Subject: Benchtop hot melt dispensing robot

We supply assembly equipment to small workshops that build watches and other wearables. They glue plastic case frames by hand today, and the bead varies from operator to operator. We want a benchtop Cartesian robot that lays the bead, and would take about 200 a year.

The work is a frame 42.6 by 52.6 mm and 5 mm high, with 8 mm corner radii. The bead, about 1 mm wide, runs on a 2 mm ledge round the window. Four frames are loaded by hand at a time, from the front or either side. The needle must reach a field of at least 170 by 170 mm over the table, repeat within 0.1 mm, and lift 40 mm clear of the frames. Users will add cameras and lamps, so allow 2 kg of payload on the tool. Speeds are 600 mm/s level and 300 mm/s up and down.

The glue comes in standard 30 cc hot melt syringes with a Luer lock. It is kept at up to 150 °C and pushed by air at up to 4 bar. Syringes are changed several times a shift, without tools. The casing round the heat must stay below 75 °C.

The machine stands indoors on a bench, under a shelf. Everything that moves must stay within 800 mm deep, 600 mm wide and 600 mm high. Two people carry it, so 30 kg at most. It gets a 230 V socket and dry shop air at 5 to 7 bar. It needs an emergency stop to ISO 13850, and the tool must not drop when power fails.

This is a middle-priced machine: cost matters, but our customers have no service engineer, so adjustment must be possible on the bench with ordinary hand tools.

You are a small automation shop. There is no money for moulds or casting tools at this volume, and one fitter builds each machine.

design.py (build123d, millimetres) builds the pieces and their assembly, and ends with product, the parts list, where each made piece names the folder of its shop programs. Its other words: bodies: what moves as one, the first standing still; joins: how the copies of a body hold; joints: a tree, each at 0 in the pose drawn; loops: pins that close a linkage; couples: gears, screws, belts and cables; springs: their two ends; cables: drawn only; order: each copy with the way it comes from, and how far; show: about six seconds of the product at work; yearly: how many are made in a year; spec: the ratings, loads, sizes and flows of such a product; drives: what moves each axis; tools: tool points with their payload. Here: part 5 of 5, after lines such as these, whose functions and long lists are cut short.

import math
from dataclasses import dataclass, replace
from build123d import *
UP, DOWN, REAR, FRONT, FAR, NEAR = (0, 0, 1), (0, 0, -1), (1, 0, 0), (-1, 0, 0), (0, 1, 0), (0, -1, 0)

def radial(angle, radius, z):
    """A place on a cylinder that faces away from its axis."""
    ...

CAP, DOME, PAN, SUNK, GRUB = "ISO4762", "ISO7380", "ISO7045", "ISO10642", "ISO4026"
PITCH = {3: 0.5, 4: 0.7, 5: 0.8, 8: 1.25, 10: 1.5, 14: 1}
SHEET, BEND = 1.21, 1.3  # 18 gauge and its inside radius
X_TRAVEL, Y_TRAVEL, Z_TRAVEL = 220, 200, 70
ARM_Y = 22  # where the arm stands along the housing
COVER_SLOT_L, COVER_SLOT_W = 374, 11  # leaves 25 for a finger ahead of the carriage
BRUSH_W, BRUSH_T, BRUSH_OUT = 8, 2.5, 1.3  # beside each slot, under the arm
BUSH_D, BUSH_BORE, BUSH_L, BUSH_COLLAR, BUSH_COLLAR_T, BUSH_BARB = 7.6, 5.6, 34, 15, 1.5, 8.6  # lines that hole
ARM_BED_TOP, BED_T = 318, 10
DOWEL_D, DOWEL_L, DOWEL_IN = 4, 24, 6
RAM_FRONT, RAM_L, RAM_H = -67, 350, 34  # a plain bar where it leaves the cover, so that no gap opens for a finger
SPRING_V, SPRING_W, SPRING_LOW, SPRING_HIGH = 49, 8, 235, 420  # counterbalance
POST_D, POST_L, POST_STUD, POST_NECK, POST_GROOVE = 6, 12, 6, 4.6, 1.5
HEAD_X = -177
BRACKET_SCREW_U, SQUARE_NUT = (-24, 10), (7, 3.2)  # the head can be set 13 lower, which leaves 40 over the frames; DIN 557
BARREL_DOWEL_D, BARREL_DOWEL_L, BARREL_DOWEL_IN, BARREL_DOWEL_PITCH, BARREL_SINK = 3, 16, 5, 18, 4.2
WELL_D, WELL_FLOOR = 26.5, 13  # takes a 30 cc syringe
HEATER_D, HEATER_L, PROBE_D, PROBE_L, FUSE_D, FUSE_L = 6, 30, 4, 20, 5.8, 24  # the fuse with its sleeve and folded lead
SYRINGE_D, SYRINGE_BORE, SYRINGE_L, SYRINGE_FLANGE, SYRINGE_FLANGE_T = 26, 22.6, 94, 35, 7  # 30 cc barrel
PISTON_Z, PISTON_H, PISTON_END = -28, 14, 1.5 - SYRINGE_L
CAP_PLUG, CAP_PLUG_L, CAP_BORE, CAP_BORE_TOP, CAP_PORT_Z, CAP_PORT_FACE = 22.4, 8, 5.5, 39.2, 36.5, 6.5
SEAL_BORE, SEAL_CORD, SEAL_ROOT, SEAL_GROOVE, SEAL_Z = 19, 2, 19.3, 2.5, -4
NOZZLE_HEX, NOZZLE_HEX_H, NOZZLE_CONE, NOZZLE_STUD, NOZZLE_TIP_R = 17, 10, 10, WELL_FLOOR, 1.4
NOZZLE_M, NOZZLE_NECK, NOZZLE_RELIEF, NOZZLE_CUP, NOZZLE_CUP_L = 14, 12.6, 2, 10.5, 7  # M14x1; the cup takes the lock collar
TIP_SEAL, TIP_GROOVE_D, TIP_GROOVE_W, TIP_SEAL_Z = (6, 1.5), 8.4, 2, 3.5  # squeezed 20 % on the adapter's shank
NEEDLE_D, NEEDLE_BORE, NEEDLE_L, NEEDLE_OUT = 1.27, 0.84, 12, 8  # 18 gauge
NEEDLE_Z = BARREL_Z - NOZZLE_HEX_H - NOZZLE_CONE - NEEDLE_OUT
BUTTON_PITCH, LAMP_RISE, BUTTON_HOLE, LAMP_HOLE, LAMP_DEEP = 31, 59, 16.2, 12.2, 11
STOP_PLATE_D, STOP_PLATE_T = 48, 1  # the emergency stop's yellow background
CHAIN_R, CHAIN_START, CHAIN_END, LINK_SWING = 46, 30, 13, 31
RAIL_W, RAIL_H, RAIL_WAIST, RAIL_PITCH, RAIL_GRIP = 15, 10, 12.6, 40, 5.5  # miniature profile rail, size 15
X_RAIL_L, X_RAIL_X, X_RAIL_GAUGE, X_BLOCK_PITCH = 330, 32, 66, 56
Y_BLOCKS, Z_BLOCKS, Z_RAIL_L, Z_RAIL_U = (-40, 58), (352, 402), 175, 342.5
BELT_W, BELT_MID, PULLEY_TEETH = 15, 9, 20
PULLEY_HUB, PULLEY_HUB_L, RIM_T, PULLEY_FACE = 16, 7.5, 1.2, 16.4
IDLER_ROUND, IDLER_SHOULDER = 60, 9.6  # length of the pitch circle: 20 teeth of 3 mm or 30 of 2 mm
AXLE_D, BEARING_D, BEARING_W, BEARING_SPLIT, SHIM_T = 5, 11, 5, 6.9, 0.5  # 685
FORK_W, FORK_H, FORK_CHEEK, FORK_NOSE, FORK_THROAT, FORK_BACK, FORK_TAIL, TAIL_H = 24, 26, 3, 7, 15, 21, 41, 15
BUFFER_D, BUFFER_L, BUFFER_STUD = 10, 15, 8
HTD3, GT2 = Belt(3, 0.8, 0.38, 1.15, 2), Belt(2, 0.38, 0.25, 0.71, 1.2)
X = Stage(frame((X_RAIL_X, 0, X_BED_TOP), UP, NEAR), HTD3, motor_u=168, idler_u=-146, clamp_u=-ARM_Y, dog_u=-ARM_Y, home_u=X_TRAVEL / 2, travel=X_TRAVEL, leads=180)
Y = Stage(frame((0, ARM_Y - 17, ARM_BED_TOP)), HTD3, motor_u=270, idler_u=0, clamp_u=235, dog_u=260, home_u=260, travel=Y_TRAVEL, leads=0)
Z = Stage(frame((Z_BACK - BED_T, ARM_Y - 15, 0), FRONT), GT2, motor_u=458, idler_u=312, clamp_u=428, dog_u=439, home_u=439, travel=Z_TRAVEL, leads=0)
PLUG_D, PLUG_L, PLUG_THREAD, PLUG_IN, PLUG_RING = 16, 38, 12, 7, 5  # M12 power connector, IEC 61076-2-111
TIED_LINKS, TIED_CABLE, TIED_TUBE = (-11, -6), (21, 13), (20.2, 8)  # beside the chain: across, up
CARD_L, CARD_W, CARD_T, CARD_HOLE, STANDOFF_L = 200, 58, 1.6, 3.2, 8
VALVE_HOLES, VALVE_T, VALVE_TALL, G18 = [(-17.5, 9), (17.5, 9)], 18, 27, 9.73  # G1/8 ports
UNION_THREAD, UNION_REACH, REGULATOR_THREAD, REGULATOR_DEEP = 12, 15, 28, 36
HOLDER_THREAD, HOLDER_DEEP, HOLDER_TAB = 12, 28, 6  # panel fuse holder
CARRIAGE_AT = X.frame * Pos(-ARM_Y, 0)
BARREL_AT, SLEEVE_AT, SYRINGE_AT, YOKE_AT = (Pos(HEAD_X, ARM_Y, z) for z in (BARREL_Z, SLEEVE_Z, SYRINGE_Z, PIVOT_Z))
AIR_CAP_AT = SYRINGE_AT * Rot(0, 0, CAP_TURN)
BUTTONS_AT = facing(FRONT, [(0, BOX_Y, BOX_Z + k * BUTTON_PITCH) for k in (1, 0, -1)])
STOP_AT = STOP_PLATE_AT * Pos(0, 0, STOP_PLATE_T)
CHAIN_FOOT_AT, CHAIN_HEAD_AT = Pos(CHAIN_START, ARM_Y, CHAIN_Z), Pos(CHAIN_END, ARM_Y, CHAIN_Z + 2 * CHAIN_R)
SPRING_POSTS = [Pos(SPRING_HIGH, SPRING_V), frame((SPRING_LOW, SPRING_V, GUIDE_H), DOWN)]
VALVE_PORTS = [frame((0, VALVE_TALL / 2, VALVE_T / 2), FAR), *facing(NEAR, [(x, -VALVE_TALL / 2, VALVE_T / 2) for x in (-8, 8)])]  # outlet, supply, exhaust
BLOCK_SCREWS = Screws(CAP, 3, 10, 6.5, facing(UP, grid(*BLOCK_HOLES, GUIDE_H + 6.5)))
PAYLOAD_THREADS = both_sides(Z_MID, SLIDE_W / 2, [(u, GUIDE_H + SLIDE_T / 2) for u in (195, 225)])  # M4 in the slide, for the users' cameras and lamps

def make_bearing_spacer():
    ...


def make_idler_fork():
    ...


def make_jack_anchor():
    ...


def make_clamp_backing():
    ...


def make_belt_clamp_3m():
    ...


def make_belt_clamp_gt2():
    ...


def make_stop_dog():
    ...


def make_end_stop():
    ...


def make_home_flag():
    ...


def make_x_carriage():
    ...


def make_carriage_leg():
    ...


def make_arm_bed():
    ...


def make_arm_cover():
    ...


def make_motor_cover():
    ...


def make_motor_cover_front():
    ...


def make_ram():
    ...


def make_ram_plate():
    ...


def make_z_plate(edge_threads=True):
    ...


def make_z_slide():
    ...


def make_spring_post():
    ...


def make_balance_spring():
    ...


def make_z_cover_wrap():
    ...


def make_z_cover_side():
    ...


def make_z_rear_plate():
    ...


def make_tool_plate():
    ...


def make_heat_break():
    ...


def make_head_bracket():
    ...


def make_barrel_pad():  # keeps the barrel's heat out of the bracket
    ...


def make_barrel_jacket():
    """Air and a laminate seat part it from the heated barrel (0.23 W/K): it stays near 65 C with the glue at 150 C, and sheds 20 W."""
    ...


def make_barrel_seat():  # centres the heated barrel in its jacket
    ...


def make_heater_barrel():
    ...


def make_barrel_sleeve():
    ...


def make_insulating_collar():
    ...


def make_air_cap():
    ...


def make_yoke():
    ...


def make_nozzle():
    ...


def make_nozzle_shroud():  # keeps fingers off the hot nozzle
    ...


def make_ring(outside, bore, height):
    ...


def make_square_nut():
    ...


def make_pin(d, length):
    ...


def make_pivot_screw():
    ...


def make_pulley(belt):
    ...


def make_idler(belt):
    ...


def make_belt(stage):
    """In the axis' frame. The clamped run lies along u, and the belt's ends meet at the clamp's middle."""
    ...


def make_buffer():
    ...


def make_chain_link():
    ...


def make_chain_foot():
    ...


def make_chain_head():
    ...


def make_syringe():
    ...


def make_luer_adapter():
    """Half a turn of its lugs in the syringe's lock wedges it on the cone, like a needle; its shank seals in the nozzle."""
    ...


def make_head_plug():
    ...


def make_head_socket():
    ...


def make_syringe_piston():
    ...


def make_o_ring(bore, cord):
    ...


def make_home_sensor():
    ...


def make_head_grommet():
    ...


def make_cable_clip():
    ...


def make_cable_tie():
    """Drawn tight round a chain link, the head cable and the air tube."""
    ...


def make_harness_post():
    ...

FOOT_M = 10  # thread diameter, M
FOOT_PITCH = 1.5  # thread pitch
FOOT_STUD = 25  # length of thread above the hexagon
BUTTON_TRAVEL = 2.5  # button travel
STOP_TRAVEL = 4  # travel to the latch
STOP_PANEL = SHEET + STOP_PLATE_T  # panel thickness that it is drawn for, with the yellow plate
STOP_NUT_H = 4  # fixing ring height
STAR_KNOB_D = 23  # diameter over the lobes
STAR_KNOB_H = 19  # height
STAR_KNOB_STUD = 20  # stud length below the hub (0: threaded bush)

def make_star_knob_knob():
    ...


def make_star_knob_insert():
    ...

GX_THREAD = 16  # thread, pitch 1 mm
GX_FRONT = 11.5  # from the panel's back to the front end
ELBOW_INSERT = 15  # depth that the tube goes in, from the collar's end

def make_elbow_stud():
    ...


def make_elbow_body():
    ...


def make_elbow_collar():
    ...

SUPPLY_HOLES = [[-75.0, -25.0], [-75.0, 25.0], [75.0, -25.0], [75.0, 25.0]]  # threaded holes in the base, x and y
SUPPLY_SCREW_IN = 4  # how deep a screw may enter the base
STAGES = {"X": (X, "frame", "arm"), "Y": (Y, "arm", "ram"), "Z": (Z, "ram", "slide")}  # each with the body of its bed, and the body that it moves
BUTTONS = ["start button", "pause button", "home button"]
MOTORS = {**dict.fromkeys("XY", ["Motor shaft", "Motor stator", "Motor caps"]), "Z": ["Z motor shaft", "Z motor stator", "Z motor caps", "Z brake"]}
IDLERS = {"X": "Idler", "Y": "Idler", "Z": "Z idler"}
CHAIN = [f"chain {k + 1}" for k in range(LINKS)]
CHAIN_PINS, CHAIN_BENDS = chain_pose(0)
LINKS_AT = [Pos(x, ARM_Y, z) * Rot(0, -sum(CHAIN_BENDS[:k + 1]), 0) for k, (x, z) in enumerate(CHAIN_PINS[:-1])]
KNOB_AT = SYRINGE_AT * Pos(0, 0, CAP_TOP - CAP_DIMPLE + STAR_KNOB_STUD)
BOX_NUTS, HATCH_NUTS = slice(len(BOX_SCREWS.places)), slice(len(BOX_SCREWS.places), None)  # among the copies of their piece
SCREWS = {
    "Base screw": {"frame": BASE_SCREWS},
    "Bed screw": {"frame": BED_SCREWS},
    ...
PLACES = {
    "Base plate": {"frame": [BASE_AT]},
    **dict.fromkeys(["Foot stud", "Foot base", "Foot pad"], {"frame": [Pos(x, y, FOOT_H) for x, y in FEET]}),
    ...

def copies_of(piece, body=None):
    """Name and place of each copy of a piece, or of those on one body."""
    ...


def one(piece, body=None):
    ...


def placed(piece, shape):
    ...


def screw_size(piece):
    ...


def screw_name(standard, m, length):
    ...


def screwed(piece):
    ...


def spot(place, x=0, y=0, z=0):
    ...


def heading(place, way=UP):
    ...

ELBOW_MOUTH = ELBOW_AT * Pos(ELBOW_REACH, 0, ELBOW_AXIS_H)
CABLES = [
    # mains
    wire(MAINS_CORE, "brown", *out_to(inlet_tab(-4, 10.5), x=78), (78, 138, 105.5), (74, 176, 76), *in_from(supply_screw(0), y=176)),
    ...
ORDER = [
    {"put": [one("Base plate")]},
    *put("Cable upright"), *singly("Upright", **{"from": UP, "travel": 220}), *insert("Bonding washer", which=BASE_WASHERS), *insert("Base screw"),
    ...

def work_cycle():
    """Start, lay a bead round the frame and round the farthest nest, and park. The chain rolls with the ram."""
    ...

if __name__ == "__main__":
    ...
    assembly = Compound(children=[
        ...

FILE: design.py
        *placed("Pulley 3M", make_pulley(HTD3)),  # Pulley 3M
        *placed("Pulley GT2", make_pulley(GT2)),  # Pulley GT2
        *placed("X belt", make_belt(X)),  # X belt
        *placed("Y belt", make_belt(Y)),  # Y belt
        *placed("Z belt", make_belt(Z)),  # Z belt
        *placed("Idler fork", make_idler_fork()),  # Idler fork
        *placed("Idler axle", make_pin(AXLE_D, FORK_H)),  # Idler axle
        *placed("Idler", make_idler(HTD3)),  # Idler
        *placed("Z idler", make_idler(GT2)),  # Z idler
        *placed("Bearing inner ring", make_ring(BEARING_SPLIT, AXLE_D, BEARING_W)),  # Bearing inner ring
        *placed("Bearing outer ring", make_ring(BEARING_D, BEARING_SPLIT + 0.1, BEARING_W)),  # Bearing outer ring
        *placed("Bearing spacer", make_bearing_spacer()),  # Bearing spacer
        *placed("Idler shim", make_ring(BEARING_SPLIT - 0.1, AXLE_D + 0.1, SHIM_T)),  # Idler shim
        *placed("Jack anchor", make_jack_anchor()),  # Jack anchor
        *placed("Home sensor", make_home_sensor()),  # Home sensor
        *placed("End stop", make_end_stop()),  # End stop
        *placed("Buffer", make_buffer()),  # Buffer
        *placed("Clamp backing", make_clamp_backing()),  # Clamp backing
        *placed("Belt clamp 3M", make_belt_clamp_3m()),  # Belt clamp 3M
        *placed("Belt clamp GT2", make_belt_clamp_gt2()),  # Belt clamp GT2
        *placed("Stop dog", make_stop_dog()),  # Stop dog
        *placed("Home flag", make_home_flag()),  # Home flag
        *placed("X carriage", make_x_carriage()),  # X carriage
        *placed("Carriage leg", make_carriage_leg()),  # Carriage leg
        *placed("Arm dowel", make_pin(DOWEL_D, DOWEL_L)),  # Arm dowel
        *placed("Arm bed", make_arm_bed()),  # Arm bed
        *placed("Harness post", make_harness_post()),  # Harness post
        *placed("Arm cover", make_arm_cover()),  # Arm cover
        *placed("Motor cover", make_motor_cover()),  # Motor cover
        *placed("Motor cover front", make_motor_cover_front()),  # Motor cover front
        *placed("Chain foot", make_chain_foot()),  # Chain foot
        *placed("Chain link", make_chain_link()),  # Chain link
        *placed("Cable tie", make_cable_tie()),  # Cable tie
        *placed("Chain head", make_chain_head()),  # Chain head
        *placed("Ram", make_ram()),  # Ram
        *placed("Ram plate", make_ram_plate()),  # Ram plate
        *placed("Ram dowel", make_pin(DOWEL_D, DOWEL_L)),  # Ram dowel
        *placed("Z plate", make_z_plate()),  # Z plate
        *placed("Z rear plate", make_z_rear_plate()),  # Z rear plate
        *placed("Z cover wrap", make_z_cover_wrap()),  # Z cover wrap
        *placed("Z cover side", make_z_cover_side()),  # Z cover side
        *placed("Spring post", make_spring_post()),  # Spring post
        *placed("Balance spring", make_balance_spring()),  # Balance spring
        *placed("Z slide", make_z_slide()),  # Z slide
        *placed("Tool plate", make_tool_plate()),  # Tool plate
        *placed("Heat break", make_heat_break()),  # Heat break
        *placed("Cable clip", make_cable_clip()),  # Cable clip
        *placed("Head plug", make_head_plug()),  # Head plug
        *placed("Head socket", make_head_socket()),  # Head socket
        *placed("Tool dowel", make_pin(DOWEL_D, DOWEL_L)),  # Tool dowel
        *placed("Barrel dowel", make_pin(BARREL_DOWEL_D, BARREL_DOWEL_L)),  # Barrel dowel
        *placed("Bracket nut", make_square_nut()),  # Bracket nut
        *placed("Head bracket", make_head_bracket()),  # Head bracket
        *placed("Barrel pad", make_barrel_pad()),  # Barrel pad
        *placed("Barrel jacket", make_barrel_jacket()),  # Barrel jacket
        *placed("Barrel seat", make_barrel_seat()),  # Barrel seat
        *placed("Heater barrel", make_heater_barrel()),  # Heater barrel
        *placed("Nozzle", make_nozzle()),  # Nozzle
        *placed("Nozzle shroud", make_nozzle_shroud()),  # Nozzle shroud
        *placed("Tip seal", make_o_ring(*TIP_SEAL)),  # Tip seal
        *placed("Needle", make_ring(NEEDLE_D, NEEDLE_BORE, NEEDLE_L)),  # Needle
        *placed("Cartridge heater", make_pin(HEATER_D - 0.04, HEATER_L)),  # Cartridge heater
        *placed("Temperature probe", make_pin(PROBE_D, PROBE_L)),  # Temperature probe
        *placed("Thermal fuse", make_pin(FUSE_D, FUSE_L)),  # Thermal fuse
        *placed("Barrel sleeve", make_barrel_sleeve()),  # Barrel sleeve
        *placed("Head grommet", make_head_grommet()),  # Head grommet
        *placed("Insulating collar", make_insulating_collar()),  # Insulating collar
        *placed("Syringe", make_syringe()),  # Syringe
        *placed("Luer adapter", make_luer_adapter()),  # Luer adapter
        *placed("Syringe piston", make_syringe_piston()),  # Syringe piston
        *placed("Air cap", make_air_cap()),  # Air cap
        *placed("Cap seal", make_o_ring(SEAL_BORE, SEAL_CORD)),  # Cap seal
        *placed("Elbow stud", make_elbow_stud()),  # Elbow stud
        *placed("Elbow body", make_elbow_body()),  # Elbow body
        *placed("Elbow collar", make_elbow_collar()),  # Elbow collar
        *placed("Pivot screw", make_pivot_screw()),  # Pivot screw
        *placed("Yoke", make_yoke()),  # Yoke
        *placed("Clamp knob", make_star_knob_knob()),  # Clamp knob
        *placed("Clamp knob stud", make_star_knob_insert()),  # Clamp knob stud
        *screwed("Base screw"),  # Base screw
        *screwed("Bed screw"),  # Bed screw
        *screwed("Front panel screw"),  # Front panel screw
        *screwed("Electronics plate screw"),  # Electronics plate screw
        *screwed("Rear panel screw"),  # Rear panel screw
        *screwed("Box back screw"),  # Box back screw
        *screwed("Box screw"),  # Box screw
        *screwed("Cover screw"),  # Cover screw
        *screwed("Corner rest screw"),  # Corner rest screw
        *screwed("Middle rest screw"),  # Middle rest screw
        *screwed("Supply screw"),  # Supply screw
        *screwed("Carrier screw"),  # Carrier screw
        *screwed("Hatch screw"),  # Hatch screw
        *screwed("Driver screw"),  # Driver screw
        *screwed("Card screw"),  # Card screw
        *screwed("Relay screw"),  # Relay screw
        *screwed("Earth screw"),  # Earth screw
        *screwed("Panel earth screw"),  # Panel earth screw
        *screwed("Inlet screw"),  # Inlet screw
        *screwed("Fan screw"),  # Fan screw
        *screwed("Valve screw"),  # Valve screw
        *screwed("Rail screw"),  # Rail screw
        *screwed("Ram rail screw"),  # Ram rail screw
        *screwed("Block screw"),  # Block screw
        *screwed("Arm block screw"),  # Arm block screw
        *screwed("Motor screw"),  # Motor screw
        *screwed("Pulley set screw"),  # Pulley set screw
        *screwed("Fork screw"),  # Fork screw
        *screwed("Anchor screw"),  # Anchor screw
        *screwed("Jack screw"),  # Jack screw
        *screwed("Sensor screw"),  # Sensor screw
        *screwed("End stop screw"),  # End stop screw
        *screwed("Belt clamp screw"),  # Belt clamp screw
        *screwed("Dog screw"),  # Dog screw
        *screwed("Leg screw"),  # Leg screw
        *screwed("Motor front screw"),  # Motor front screw
        *screwed("Motor cover screw"),  # Motor cover screw
        *screwed("Chain foot screw"),  # Chain foot screw
        *screwed("Chain head screw"),  # Chain head screw
        *screwed("Ram screw"),  # Ram screw
        *screwed("Z plate screw"),  # Z plate screw
        *screwed("Z rear screw"),  # Z rear screw
        *screwed("Z cover screw"),  # Z cover screw
        *screwed("Tool plate screw"),  # Tool plate screw
        *screwed("Clip screw"),  # Clip screw
        *screwed("Bracket screw"),  # Bracket screw
        *screwed("Barrel screw"),  # Barrel screw
        *screwed("Sleeve set screw"),  # Sleeve set screw
        *screwed("Core screw"),  # Core screw
        *screwed("Shroud screw"),  # Shroud screw
    ])


# ================================================================ the product
ALUMINIUM, STAINLESS, PHENOLIC = "aluminium 6061-T6", "stainless steel 304", "phenolic laminate"
PROFILE, GALVANISED, FREE_CUTTING, BRASS = "aluminium 6063-T6", "galvanised steel DX51D", "stainless steel 303", "brass C360"
HARD_ALUMINIUM = "aluminium 7075-T6"
GOLD, ORANGE = "#c2ab5e anodised aluminium", "#d8921e plastic"


def made(material, finish, *names, **more):
    return {name: {"folder": name.lower().replace(" ", "_"), "material": material, "finish": finish, **more} for name in names}


def bought(name, material, finish, grams, *threads, **more):
    return {"bought": name, "material": material, "finish": finish, "grams": grams, **({"threads": list(threads)} if threads else {}), **more}


def male(d, pitch, start, end, place=Pos()):
    return {"male": True, "d": d, "pitch": pitch, "from": spot(place, z=start), "to": spot(place, z=end)}


def female(d, pitch, start, end, place=Pos()):
    return {**male(d, pitch, start, end, place), "male": False}


def guide(axis, length):
    name = f"profile rail and carriages miniature 15, standard, {length} long, 4.61 kN"
    holes = [female(3, PITCH[3], -BLOCK_SCREWS.grip, -BLOCK_SCREWS.grip - 4, place) for place in BLOCK_SCREWS.places]
    return {f"{axis} rail": bought(name, "bearing steel", "ground steel", round(1.06 * length)), f"{axis} rail block": bought(name, "bearing steel", "ground steel", 59, *holes)}


def joint(name, kind, on, place, axis, moves=None, **more):
    return {"name": name, "type": kind, "on": on, "moves": moves or name, "at": spot(place), "axis": list(axis), **more}


def pairs(first, second, how, body=None, other=None):
    """Every copy of the first piece is joined to the one copy of the second."""
    return [[name, one(second, other or body), how] for name in copies_of(first, body)]


MOTOR = "NEMA stepper motor 23, 56 x 56, D shaft 8 x 30, 1.2 N m, 2.8 A, with socket"
Z_MOTOR = "NEMA stepper motor 23, 56 x 45, D shaft 8 x 30, 0.7 N m, 2 A, with socket and spring-applied brake 0.5 N m, 24 V"
LEVELLING_FOOT = f"levelling foot M10 x {FOOT_STUD}, base 50 with rubber pad, 350 kg"
PUSH_BUTTON = "panel push button 16 mm, momentary, raised, 3 A"
EMERGENCY_STOP = "emergency stop button 16 mm, 32 mm low head, twist release, 2 NC"
LAMP = "short panel indicator lamp 12 mm, LED, 24 V DC, amber"
POWER_SUPPLY = "enclosed power supply 24 V 350 W, 14.6 A, 215 x 115 x 30"
MAINS_INLET = "IEC appliance inlet with switch and fuse, C14, 10 A, screwed"
FUSE_HOLDER = "panel fuse holder for 5 x 20, M12, 10 A, with a 6.3 A fuse"
FAN = "axial fan 60 x 60 x 25, 24 V, 38 m3/h"
CONTROLLER = "panel temperature controller 48 x 48, short body, 24 V DC supply, Pt100 input, PID output for SSR, alarm contact, setpoint limit locked at 150 C"
THERMAL_FUSE = "thermal fuse 184 C, holding temperature 165 C or more, 10 A, for 24 V DC, in an insulating sleeve, both leads at one end, 5.8 x 24"
SOCKET = "GX aviation connector, 16 mm panel socket, 5 pins, 125 V, 5 A"
REGULATOR = "panel air regulator with gauge in its knob, 0.5 to 4.1 bar, 4 mm push-in ports"
CABLE_CHAIN = "cable drag chain 14 x 28, pitch 20, least bend radius 38, with end brackets"
SYRINGE = "hot melt syringe 30 cc with piston, Luer lock, 180 C, 7 bar"
ELBOW = "all-metal push-in elbow M5, 4 mm tube, swivelling, FKM seals, 150 C, 16 bar"
FITTING = "push-in pneumatic fitting G1/8, 4 mm tube, straight, 10 bar"
STAR_KNOB = f"star knob {STAR_KNOB_D} x {STAR_KNOB_H}, M5x{STAR_KNOB_STUD} stud"
PULLEYS = {"X": "Pulley 3M-1", "Y": "Pulley 3M-2", "Z": "Pulley GT2-1"}
CLAMPS = {"X": "Belt clamp 3M-1", "Y": "Belt clamp 3M-2", "Z": "Belt clamp GT2-1"}
BODIES = list(dict.fromkeys(["frame", "arm", "ram", "slide", *(body for bodies in PLACES.values() for body in bodies)]))

product = {
    "name": "Benchtop Cartesian hot melt dispensing robot",
    "yearly": 200,
    "pieces": {
        **made(ALUMINIUM, "aluminium", "Base plate", "X bed", "X carriage", "Carriage leg", "Arm bed", "Ram", "Ram plate", "Tool plate",
               "Idler fork", "Jack anchor", "Clamp backing", "Belt clamp 3M", "Belt clamp GT2", "Stop dog", "End stop"),
        **made(ALUMINIUM, "aluminium", "Z plate", threads=[female(4, PITCH[4], 0, -BED_T, SPRING_POSTS[0])]),
        **made(ALUMINIUM, "aluminium", "Z slide", threads=[female(4, PITCH[4], 0, -POST_STUD - 1, SPRING_POSTS[1]), *[female(4, PITCH[4], 0, -8, place) for place in PAYLOAD_THREADS]]),
        **made(PROFILE, "aluminium", "Upright", "Cable upright"),
        **made(STAINLESS, "stainless steel", "Front panel", "Rear panel", "X cover", "Arm cover", "Motor cover", "Motor cover front", "Z cover wrap", "Z cover side",
               "Z rear plate", "Button box", "Button box back", "Home flag", "Belt hatch"),
        **made(GALVANISED, "zinc steel", "Electronics plate", "Supply carrier"),
        **made(PHENOLIC, ORANGE, "Corner rest", "Middle rest", "Nest plate"),
        **made(PHENOLIC, "#9a9c94 plastic", "Heat break", "Barrel pad", "Barrel seat", "Nozzle shroud"),  # the glass cloth grade for 175 C
        **made(ALUMINIUM, GOLD, "Head bracket", "Barrel jacket", "Barrel sleeve", "Air cap"),
        **made(HARD_ALUMINIUM, GOLD, "Yoke"),  # 255 MPa in the bar with the knob wrenched tight
        **made(ALUMINIUM, "aluminium", "Heater barrel", threads=[female(NOZZLE_M, PITCH[NOZZLE_M], 0, WELL_FLOOR)]),  # left bright, so that it radiates little
        **made(BRASS, "brass", "Nozzle", threads=[male(NOZZLE_M, PITCH[NOZZLE_M], NOZZLE_RELIEF, NOZZLE_STUD)]),
        **made("PTFE", "white plastic", "Insulating collar"),
        **made(FREE_CUTTING, "stainless steel", "Spring post", threads=[male(4, PITCH[4], -POST_GROOVE, -POST_STUD)]),
        **made(FREE_CUTTING, "stainless steel", "Bearing spacer"),
        **made("spring steel", "spring steel", "Balance spring"),
        **made("FR4", "green", "Motion card"),
        **{name: {"bought": screw_name(*screw_size(name)), "finish": "blackened steel" if screw_size(name)[0] in (CAP, GRUB) else "stainless steel"} for name in SCREWS},
        **{name: {"bought": screw_name(*screw_size(name)), "material": STAINLESS, "finish": "stainless steel"} for name in ("Barrel screw", "Core screw")},  # conduct little heat
        "Earth nut": {"bought": "ISO4032 M4"},
        "Fan nut": {"bought": "ISO10511 M4"},
        "Nut M3": {"bought": "ISO4032 M3"},
        "Foot lock nut": {"bought": "ISO4035 M10"},
        "Clinch nut M3": {"bought": "CLINCH M3"},  # both sizes are of the hardened kind that sets in stainless sheet
        "Clinch nut M4": {"bought": "CLINCH M4"},
        "Card standoff": {"bought": f"STANDOFF M3x{STANDOFF_L}"},
        **{name: {"bought": f"ISO2338 {DOWEL_D}x{DOWEL_L}"} for name in ("Arm dowel", "Ram dowel", "Tool dowel")},
        "Barrel dowel": {"bought": f"ISO2338 {BARREL_DOWEL_D}x{BARREL_DOWEL_L}"},
        "Bracket nut": bought("square nut DIN 557 M4", "zinc steel", "blackened steel", 0.9, female(4, PITCH[4], 0, SQUARE_NUT[1])),
        "Idler axle": {"bought": f"ISO2338 {AXLE_D}x{FORK_H}"},
        "Bearing inner ring": {"bought": "BEARING 685"},
        "Bearing outer ring": {"bought": "BEARING 685"},
        "Cap seal": {"bought": f"ORING {SEAL_BORE}x{SEAL_CORD}", "material": "rubber FKM"},
        "Tip seal": {"bought": f"ORING {TIP_SEAL[0]}x{TIP_SEAL[1]}", "material": "rubber FKM"},
        "Idler shim": bought("shim washer 5 x 6.8 x 0.5", "steel", "steel", 0.06),
        "Slot nut": bought("slot nut M5 with spring ball for 30 series profile, slot 8", "zinc steel", "zinc steel", 7, female(5, PITCH[5], -0.6, -6.5)),
        "Pivot screw": bought("low head shoulder screw 5 x 3.2, M4", "steel", "blackened steel", 2, male(4, PITCH[4], 0, -5.5)),
        "Foot stud": bought(LEVELLING_FOOT, "zinc steel", "zinc steel", 31, male(FOOT_M, FOOT_PITCH, 0, FOOT_STUD)),
        "Foot base": bought(LEVELLING_FOOT, "pa6", "black plastic", 10.5),
        "Foot pad": bought(LEVELLING_FOOT, "rubber NBR", "black rubber", 4.5),
        **guide("X", X_RAIL_L), **guide("Y", RAM_L), **guide("Z", Z_RAIL_L),
        "Motor caps": bought(MOTOR, "die-cast aluminium", "aluminium", 106),
        "Motor stator": bought(MOTOR, "laminated steel", "black paint", 585),
        "Motor shaft": bought(MOTOR, "stainless steel 303", "ground steel", 13),
        "Z motor caps": bought(Z_MOTOR, "die-cast aluminium", "aluminium", 106),
        "Z motor stator": bought(Z_MOTOR, "laminated steel", "black paint", 410),
        "Z motor shaft": bought(Z_MOTOR, "stainless steel 303", "ground steel", 13),
        "Z brake": bought(Z_MOTOR, "steel", "zinc steel", 250),
        **{name: bought(f"toothed idler pulley {profile}, {round(IDLER_ROUND / belt.pitch)} teeth, {BELT_W} mm belt, for two 685 bearings", "aluminium 6061", "aluminium", 8)
           for name, profile, belt in (("Idler", "HTD 3M", HTD3), ("Z idler", "GT2", GT2))},
        **{f"Pulley {short}": bought(f"timing pulley {profile}, {PULLEY_TEETH} teeth, {BELT_W} mm belt, bore 8", "aluminium 6061", "aluminium", grams,
                                     *[female(3, PITCH[3], 0, -4, radial(angle, PULLEY_HUB / 2, PULLEY_HUB_L / 2)) for angle in (0, 90)])
           for short, profile, grams in (("3M", "HTD 3M", 13), ("GT2", "GT2", 7))},
        # Each belt is an open length with both ends in its clamp; it is drawn closed
        **{f"{axis} belt": bought(f"timing belt {profile}, {BELT_W} wide, glass cords, open, cut to length for {axis}", "rubber", "black rubber", grams, flexible=True)
           for axis, profile, grams in (("X", "HTD 3M", 30), ("Y", "HTD 3M", 26), ("Z", "GT2", 8))},
        "Home sensor": bought("slotted optical home sensor, 5 mm gap, 5 to 24 V, NPN, plug-in lead", "pbt", "black plastic", 4),
        "Buffer": bought(f"polyurethane buffer {BUFFER_D} x {BUFFER_L}, 90 Shore A, on a steel M4 stud", "TPU", "black rubber", 2.5, male(4, PITCH[4], 0, -BUFFER_STUD)),
        "Chain link": bought(CABLE_CHAIN, "pa6", "black plastic", 4.5),
        "Chain foot": bought(CABLE_CHAIN, "pa6", "black plastic", 4),
        "Chain head": bought(CABLE_CHAIN, "pa6", "black plastic", 4),
        "Button body": bought(PUSH_BUTTON, STAINLESS, "stainless steel", 13.7, male(16, 1, 0, -15)),
        "Button": bought(PUSH_BUTTON, STAINLESS, "chrome", 2.3),
        "Button nut": bought(PUSH_BUTTON, "brass", "nickel", 2.4, female(16, 1, -2, -5)),
        "Lamp bezel": bought(LAMP, "brass", "nickel", 9, male(12, 1, 0, -LAMP_DEEP)),
        "Lamp lens": bought(LAMP, "pc", "#8a5a14 plastic", 0.2),
        "Lamp nut": bought(LAMP, "brass", "nickel", 1.7, female(12, 1, 0, 2.5)),
        "Emergency stop body": bought(EMERGENCY_STOP, "pa6", "black plastic", 5, male(16, 1, -9.5, -0.5)),
        "Emergency stop head": bought(EMERGENCY_STOP, "pa6", "red plastic", 6),
        "Emergency stop nut": bought(EMERGENCY_STOP, "pa6", "grey plastic", 1.5, female(16, 1, -STOP_PANEL - STOP_NUT_H, -STOP_PANEL)),
        "Emergency stop contacts": bought(EMERGENCY_STOP, "pa6", "grey plastic", 5),
        "Emergency stop plate": bought(f"yellow plate for a 16 mm emergency stop, round, {STOP_PLATE_D} x {STOP_PLATE_T}", "pc", "yellow plastic", 1.9),
        "Slot brush": bought(f"flat strip brush, self-adhesive back {BRUSH_W} x {BRUSH_T}, 6 mm nylon bristles, cut to {COVER_SLOT_L}", "pa6", "black plastic", 9),
        "Power supply": bought(POWER_SUPPLY, "aluminium", "aluminium", 760, *[female(4, PITCH[4], 0, SUPPLY_SCREW_IN, Pos(*hole)) for hole in SUPPLY_HOLES]),
        "Terminal cover": bought(POWER_SUPPLY, "pc", "clear", 2.6),
        "Stepper driver": bought("microstep driver module 9 to 42 V, 4 A peak, 96 x 56 x 33, plug-in terminals", "aluminium", "black paint", 200),
        "Solid state relay": bought("solid state relay for DC loads, 10 A, 60 V, control 3 to 32 V", "pbt", "white plastic", 103),
        "Earth tag": bought("earth ring terminal M4 for 0.5 to 1.5 mm2", "copper", "tin", 1),
        "Toothed lock washer": bought("toothed lock washer DIN 6798 A 4.3", "spring steel", "zinc steel", 0.12),
        "Bonding washer": bought("toothed lock washer DIN 6798 A 8.4", "spring steel", "zinc steel", 0.7),
        "Head grommet": bought("silicone sleeve grommet, bore 6, for a 9 mm hole in an 8 mm wall", "silicone", "light grey rubber", 0.6),
        "Cable clip": bought("nylon P-clip for 16 mm, M3", "pa6", "black plastic", 1),
        "Head plug": bought("cable plug M12, L-coded, 5 pins, 12 A, 105 C", "pa66", "black plastic", 18, male(PLUG_THREAD, 1, 0, -PLUG_IN)),
        "Head socket": bought("cable socket M12, L-coded, 5 pins, 12 A, 105 C", "pa66", "black plastic", 18, female(PLUG_THREAD, 1, 0, PLUG_IN + 1)),
        "Inlet boot": bought("insulating boot for a switched IEC inlet", "TPE", "black rubber", 9),
        "Heater fuse holder": bought(FUSE_HOLDER, "pbt", "black plastic", 7, male(HOLDER_THREAD, 1, 0, -10)),
        "Fuse holder nut": bought(FUSE_HOLDER, "pbt", "black plastic", 0.4, female(HOLDER_THREAD, 1, 0, 3)),
        "Cable tie": bought("cable tie 2.5 x 160, nylon, 80 N", "pa66", "black plastic", 0.45, flexible=True),
        "Harness post": bought("nylon stand-off cable holder, 35 high, M4 stud", "pa6", "white plastic", 1.8, male(4, PITCH[4], 0, -6)),  # its loop clips open
        "Grommet": bought("open grommet, bore 8, for a 12 mm hole in 1.2 mm sheet", "rubber NBR", "black rubber", 0.8),
        "Cable bush": bought(f"nylon snap-in cable sleeve, bore {BUSH_BORE}, {BUSH_L} long", "pa6", "black plastic", 1),
        "Mains inlet": bought(MAINS_INLET, "pa6", "black plastic", 28),
        "Mains rocker": bought(MAINS_INLET, "pc", "red plastic", 1.5),
        "Fan frame": bought(FAN, "pbt, glass-filled", "black plastic", 38),
        "Fan rotor": bought(FAN, "pbt, glass-filled", "dark grey plastic", 26),
        "Temperature controller": bought(CONTROLLER, "abs", "black plastic", 117),
        "Controller clip": bought(CONTROLLER, "abs", "grey plastic", 6),
        "Pendant socket": bought(SOCKET, "zinc", "nickel", 9.6, male(GX_THREAD, 1, 0, GX_FRONT)),
        "Socket insert": bought(SOCKET, "phenolic", "black plastic", 1.2),
        "Socket pins": bought(SOCKET, "brass", "brass", 1.28),
        "Socket nut": bought(SOCKET, "brass", "nickel", 1.4, female(GX_THREAD, 1, 2, 4)),
        "Air regulator": bought(REGULATOR, "pbt", "grey plastic", 90, male(REGULATOR_THREAD, 1, -SHEET, 8)),
        "Regulator nut": bought(REGULATOR, "pom", "black plastic", 3, female(REGULATOR_THREAD, 1, 0, 5)),
        "Solenoid valve": bought("pneumatic solenoid valve 3/2, G1/8, direct acting, 24 V DC 3 W, closed at rest", "aluminium", "aluminium", 106, *[female(G18, 0.907, 0, -8, port) for port in VALVE_PORTS]),
        "Valve fitting": bought(FITTING, "brass", "nickel", 12.9, male(G18, 0.907, 0, -6)),
        "Fitting collar": bought(FITTING, "pom", "black plastic", 0.14),
        "Silencer": bought("flat exhaust silencer G1/8", "brass", "brass", 6, male(G18, 0.907, 0, -6)),
        "Air inlet union": bought("push-in bulkhead union M12x1, 6 mm to 4 mm tube, 10 bar", "brass", "nickel", 22, male(UNION_THREAD, 1, 0, -UNION_REACH)),
        "Air outlet union": bought("push-in bulkhead union M12x1, 4 mm tube, 10 bar", "brass", "nickel", 24, male(UNION_THREAD, 1, 0, -UNION_REACH)),
        "Union nut": bought("bulkhead nut M12x1", "brass", "nickel", 2, female(UNION_THREAD, 1, 0, 3)),
        "Harness gland": bought("nylon cable gland M20x1.5 with insert for four cables", "pa6", "black plastic", 9, male(20, 1.5, 0, -8)),
        "Harness gland nut": bought("nylon gland lock nut M20x1.5", "pa6", "black plastic", 2, female(20, 1.5, 0, 5)),
        "Head cable gland": bought("nylon cable gland M12x1.5 for 3 to 6.5 mm", "pa6", "black plastic", 4, male(12, 1.5, 0, -8)),
        "Head gland nut": bought("nylon gland lock nut M12x1.5", "pa6", "black plastic", 1, female(12, 1.5, 0, 5)),
        "Cartridge heater": bought("cartridge heater 6 x 30, 24 V 50 W", STAINLESS, "stainless steel", 5),
        "Temperature probe": bought("Pt100 temperature sensor 4 x 20", STAINLESS, "stainless steel", 2),
        "Thermal fuse": bought(THERMAL_FUSE, "brass", "tin", 1.5),
        "Needle": bought("dispensing needle tube 18 gauge", STAINLESS, "stainless steel", 0.05),
        "Syringe": bought(SYRINGE, "PPS-GF40", "black plastic", 22),
        "Luer adapter": bought("stainless adapter, female Luer lock to 6 mm tube end", STAINLESS, "stainless steel", 2),
        "Syringe piston": bought(SYRINGE, "PTFE", "white plastic", 3),
        "Elbow stud": bought(ELBOW, "brass", "nickel", 2.5, male(5, PITCH[5], 0, -4)),
        "Elbow body": bought(ELBOW, "brass", "nickel", 11),
        "Elbow collar": bought(ELBOW, "brass", "nickel", 0.9),
        "Clamp knob": bought(STAR_KNOB, "pa6, glass-filled", "black plastic", 4.5),
        "Clamp knob stud": bought(STAR_KNOB, "zinc steel", "zinc steel", 5, male(5, PITCH[5], 0, -STAR_KNOB_STUD)),
        "Watch frame": bought("watch case frame, the customer's work piece", "PC", "black plastic", 4, prop=True),
    },
    "bodies": {body: [name for piece in PLACES for name in copies_of(piece, body)] for body in BODIES},
    "joins": [
        *pairs("Z cover side", "Z cover wrap", "weld"),  # TIG, ground flush and brushed
        *pairs("Needle", "Nozzle", "solder"),  # tin-silver solder, which melts at 221 C
        *pairs("Arm dowel", "X carriage", "press"),
        *pairs("Ram dowel", "Ram", "press"),
        *pairs("Tool dowel", "Tool plate", "press"),
        *pairs("Barrel dowel", "Barrel jacket", "press"),
        *[join for piece in ("Cartridge heater", "Temperature probe", "Thermal fuse") for join in pairs(piece, "Heater barrel", "glue")],  # bedded in heat-conducting silicone for 250 C
        *pairs("Cable clip", "Head socket", "clamp"),
        *pairs("Luer adapter", "Syringe", "press"),
        *pairs("Socket insert", "Pendant socket", "press"),
        *pairs("Inlet boot", "Mains inlet", "press"),
        *pairs("Card standoff", "Electronics plate", "press"),
        *pairs("Clinch nut M4", "Electronics plate", "press", "frame"),
        *pairs("Clinch nut M4", "Motor cover front", "press", "arm"),
        *pairs("Clinch nut M3", "Button box back", "press", "frame")[BOX_NUTS],
        *pairs("Clinch nut M3", "X cover", "press", "frame")[HATCH_NUTS],
        *pairs("Slot brush", "X cover", "glue"),
        *pairs("Clinch nut M3", "Arm cover", "press", "arm"),
        *pairs("Clinch nut M3", "Z rear plate", "press", "ram"),
        *[join for axis, (_, bed, _) in STAGES.items() for join in pairs("Idler axle", "Idler fork", "press", bed) + pairs("Bearing outer ring", IDLERS[axis], "press", f"{axis} idler")],
        *[[f"Nest plate-{k}", rest, "rests"] for k in (1, 2) for rest in (f"Corner rest-{2 * k - 1}", f"Corner rest-{2 * k}", *copies_of("Middle rest"))],
        *pairs("Controller clip", "Temperature controller", "snap"),
        *pairs("Lamp lens", "Lamp bezel", "press"),
        *pairs("Cable bush", "Cable upright", "snap"),
        *[join for k in TIED_LINKS for join in pairs("Cable tie", "Chain link", "tie", CHAIN[k])],
        *[[collar, body, "snap"] for collar, body in zip(copies_of("Fitting collar"), copies_of("Valve fitting"))],  # they also slide to free the tube
        *pairs("Watch frame", "Nest plate", "rests"),
    ],

    "joints": [
        joint("X", "slide", "frame", CARRIAGE_AT * Pos(0, X_RAIL_GAUGE / 2, RAIL_H), FAR, "arm", range=[-X_TRAVEL / 2 - ARM_Y, X_TRAVEL / 2 - ARM_Y]),
        joint("Y", "slide", "arm", Y.frame * Pos(sum(Y_BLOCKS) / 2, 0, RAIL_H), FRONT, "ram", range=[0, Y_TRAVEL]),
        # Over a nest plate the needle touches down after 55 of the stroke; the taught path keeps it above.
        joint("Z", "slide", "ram", Z.frame * Pos(sum(Z_BLOCKS) / 2, 0, RAIL_H), DOWN, "slide", range=[0, Z_TRAVEL]),
        *[joint(f"{axis} rotor", "hinge", bed, stage.frame * stage.motor, heading(stage.frame)) for axis, (stage, bed, _) in STAGES.items()],
        *[joint(f"{axis} idler", "hinge", bed, stage.frame * stage.fork * Pos(0, 0, BELT_MID), heading(stage.frame)) for axis, (stage, bed, _) in STAGES.items()],
        joint("yoke", "hinge", "slide", YOKE_AT, NEAR, range=[-1.5, 108], after={"clamp knob": 1440}, holds_by=["Clamp knob stud-1", "Air cap-1"]),
        joint("clamp knob", "screw", "yoke", KNOB_AT, UP, pitch=PITCH[5], range=[0, 8100], comes_out=True),
        # The piston rides on the glue, which is not drawn, and its lip's friction holds it
        joint("piston", "slide", "slide", SYRINGE_AT * Pos(0, 0, PISTON_Z), DOWN, range=[PISTON_Z + PISTON_H + CAP_PLUG_L, PISTON_Z - PISTON_END], holds_by="load"),
        *[joint(name, "slide", "frame", place, REAR, range=[0, BUTTON_TRAVEL]) for name, place in zip(BUTTONS, BUTTONS_AT)],
        joint("release collar", "slide", "slide", ELBOW_MOUTH, heading(ELBOW_MOUTH, FRONT), range=[0, 1]),
        joint("emergency stop", "slide", "frame", STOP_AT, DOWN, range=[0, STOP_TRAVEL]),
        *[joint(name, "hinge", on, place, NEAR, range=[-bend, LINK_SWING - bend], limp=True) for name, on, place, bend in zip(CHAIN, ["arm", *CHAIN], LINKS_AT, CHAIN_BENDS)],
    ],
    "loops": [{"between": [CHAIN[-1], "ram"], "at": spot(CHAIN_HEAD_AT), "axis": FAR}],
    "couples": [
        *[{"follows": f"{axis} rotor", "drive": axis, "ratio": -360 / (PULLEY_TEETH * stage.belt.pitch), "between": [PULLEYS[axis], CLAMPS[axis]], "belt": one(f"{axis} belt")}
          for axis, (stage, _, _) in STAGES.items()],
        *[{"follows": f"{axis} idler", "drive": f"{axis} rotor", "between": [one(IDLERS[axis], f"{axis} idler"), PULLEYS[axis]], "belt": one(f"{axis} belt")} for axis in STAGES],
    ],
    "springs": [{"copy": "Balance spring-1", "from": ["ram", spot(Z.frame, SPRING_HIGH - POST_D / 2, SPRING_V, SPRING_W)],
                 "to": ["slide", spot(Z.frame, SPRING_LOW + POST_D / 2, SPRING_V, SPRING_W)]}],
    # Rated at half the holding torque: X and Y 1.2 N m on a pulley of 9.55 mm radius, Z 0.7 N m on 6.37 mm. Ramps of 5 m/s2 ask 57 N of X and 36 N of Y, and 10 N more with the payload. The card limits X and Z to 3.5 m/s2.
    # Without power the Z brake holds 78 N, twice the 39 N of slide, head and payload.
    "drives": [{"joint": axis, "by": [one(MOTORS[axis][1], STAGES[axis][1]), one(MOTORS[axis][0], f"{axis} rotor")], "rated": rated, "peak": peak, "speed": speed, "brake": axis == "Z"}
               for axis, rated, peak, speed in (("X", 60, 120, 600), ("Y", 60, 120, 600), ("Z", 50, 100, 300))],
    "tools": [{"on": "Needle-1", "at": [HEAD_X, ARM_Y, NEEDLE_Z], "payload_kg": 2}],
    # Mains 230 V, 3.4 A: inlet with a 5 A slow fuse and switch, under a boot > power supply.
    # Earth: from the inlet to its own screw in the base, and from two more screws to the supply and the rear panel; toothed washers bond the uprights and the X bed. 0 V is earthed at the supply.
    # 24 V, 14.6 A, from the supply, of which 11.1 A are used at most: motion card (6.7 A, fuse 10 A), temperature controller (0.15 A),
    # and panel fuse 6.3 A > solid state relay > head plug > thermal fuse > two 50 W cartridges (4.2 A).
    # Stop rail 24 V, 0.5 A, through the emergency stop's first contact (box cable): the coils of both stop relays, the valve and the Z brake, each with its transistor on the card.
    # Motor rail 24 V, 6 A, through two 16 A stop relays in series, precharged behind a resettable fuse and read back: three drivers. After a stop it stays off until the home button resets it.
    # 5 V, 0.5 A, from the card's converter: step lines, home sensors, pendant socket, and the microcontroller's 3.3 V regulator.
    # X and Y motors: one driver each, 2.8 A a phase, by 4 x 0.5 mm2. Z motor, 2 A a phase, and its brake, 0.3 A: 6 x 0.25 mm2. Step, direction and enable come from the card; there are no encoders.
    # Home sensors, start, pause, home, the stop's second contact and the temperature controller's ready contact: inputs of the card. The lamp shows a ready head. The fan runs on the card's fused 24 V.
    # Pt100 probe: input of the temperature controller (head cable). Y and Z cables hang in the rear loop, and those of Z go on through the chain.
    # Heat: the setpoint goes to 150 C at most. At 160 C the ready contact opens, and the card vents the syringe. If the solid state relay sticks, the thermal fuse cuts the heaters at 184 C.
    # Air, dry and filtered, 5 to 7 bar: inlet > regulator > valve > outlet > air cap. At rest the valve vents the syringe through the silencer.
    "cables": CABLES,
    "order": ORDER,
    "show": work_cycle(),
    "spec": {"grams": 22500,
             "volts": 230, "watts": 350, "hot": {"Cartridge heater-1": 150, "Cartridge heater-2": 150},
             "flows": [{"of": "air", "bar": 4, "in": spot(ELBOW_MOUTH, -ELBOW_INSERT - 1), "out": spot(AIR_CAP_AT, z=1 - CAP_PLUG_L), "bore": 2},
                       {"of": "hot melt glue", "bar": 4, "in": spot(SYRINGE_AT, z=5 - SYRINGE_L), "out": [HEAD_X, ARM_Y, NEEDLE_Z + 1], "bore": 0.7}]},
}
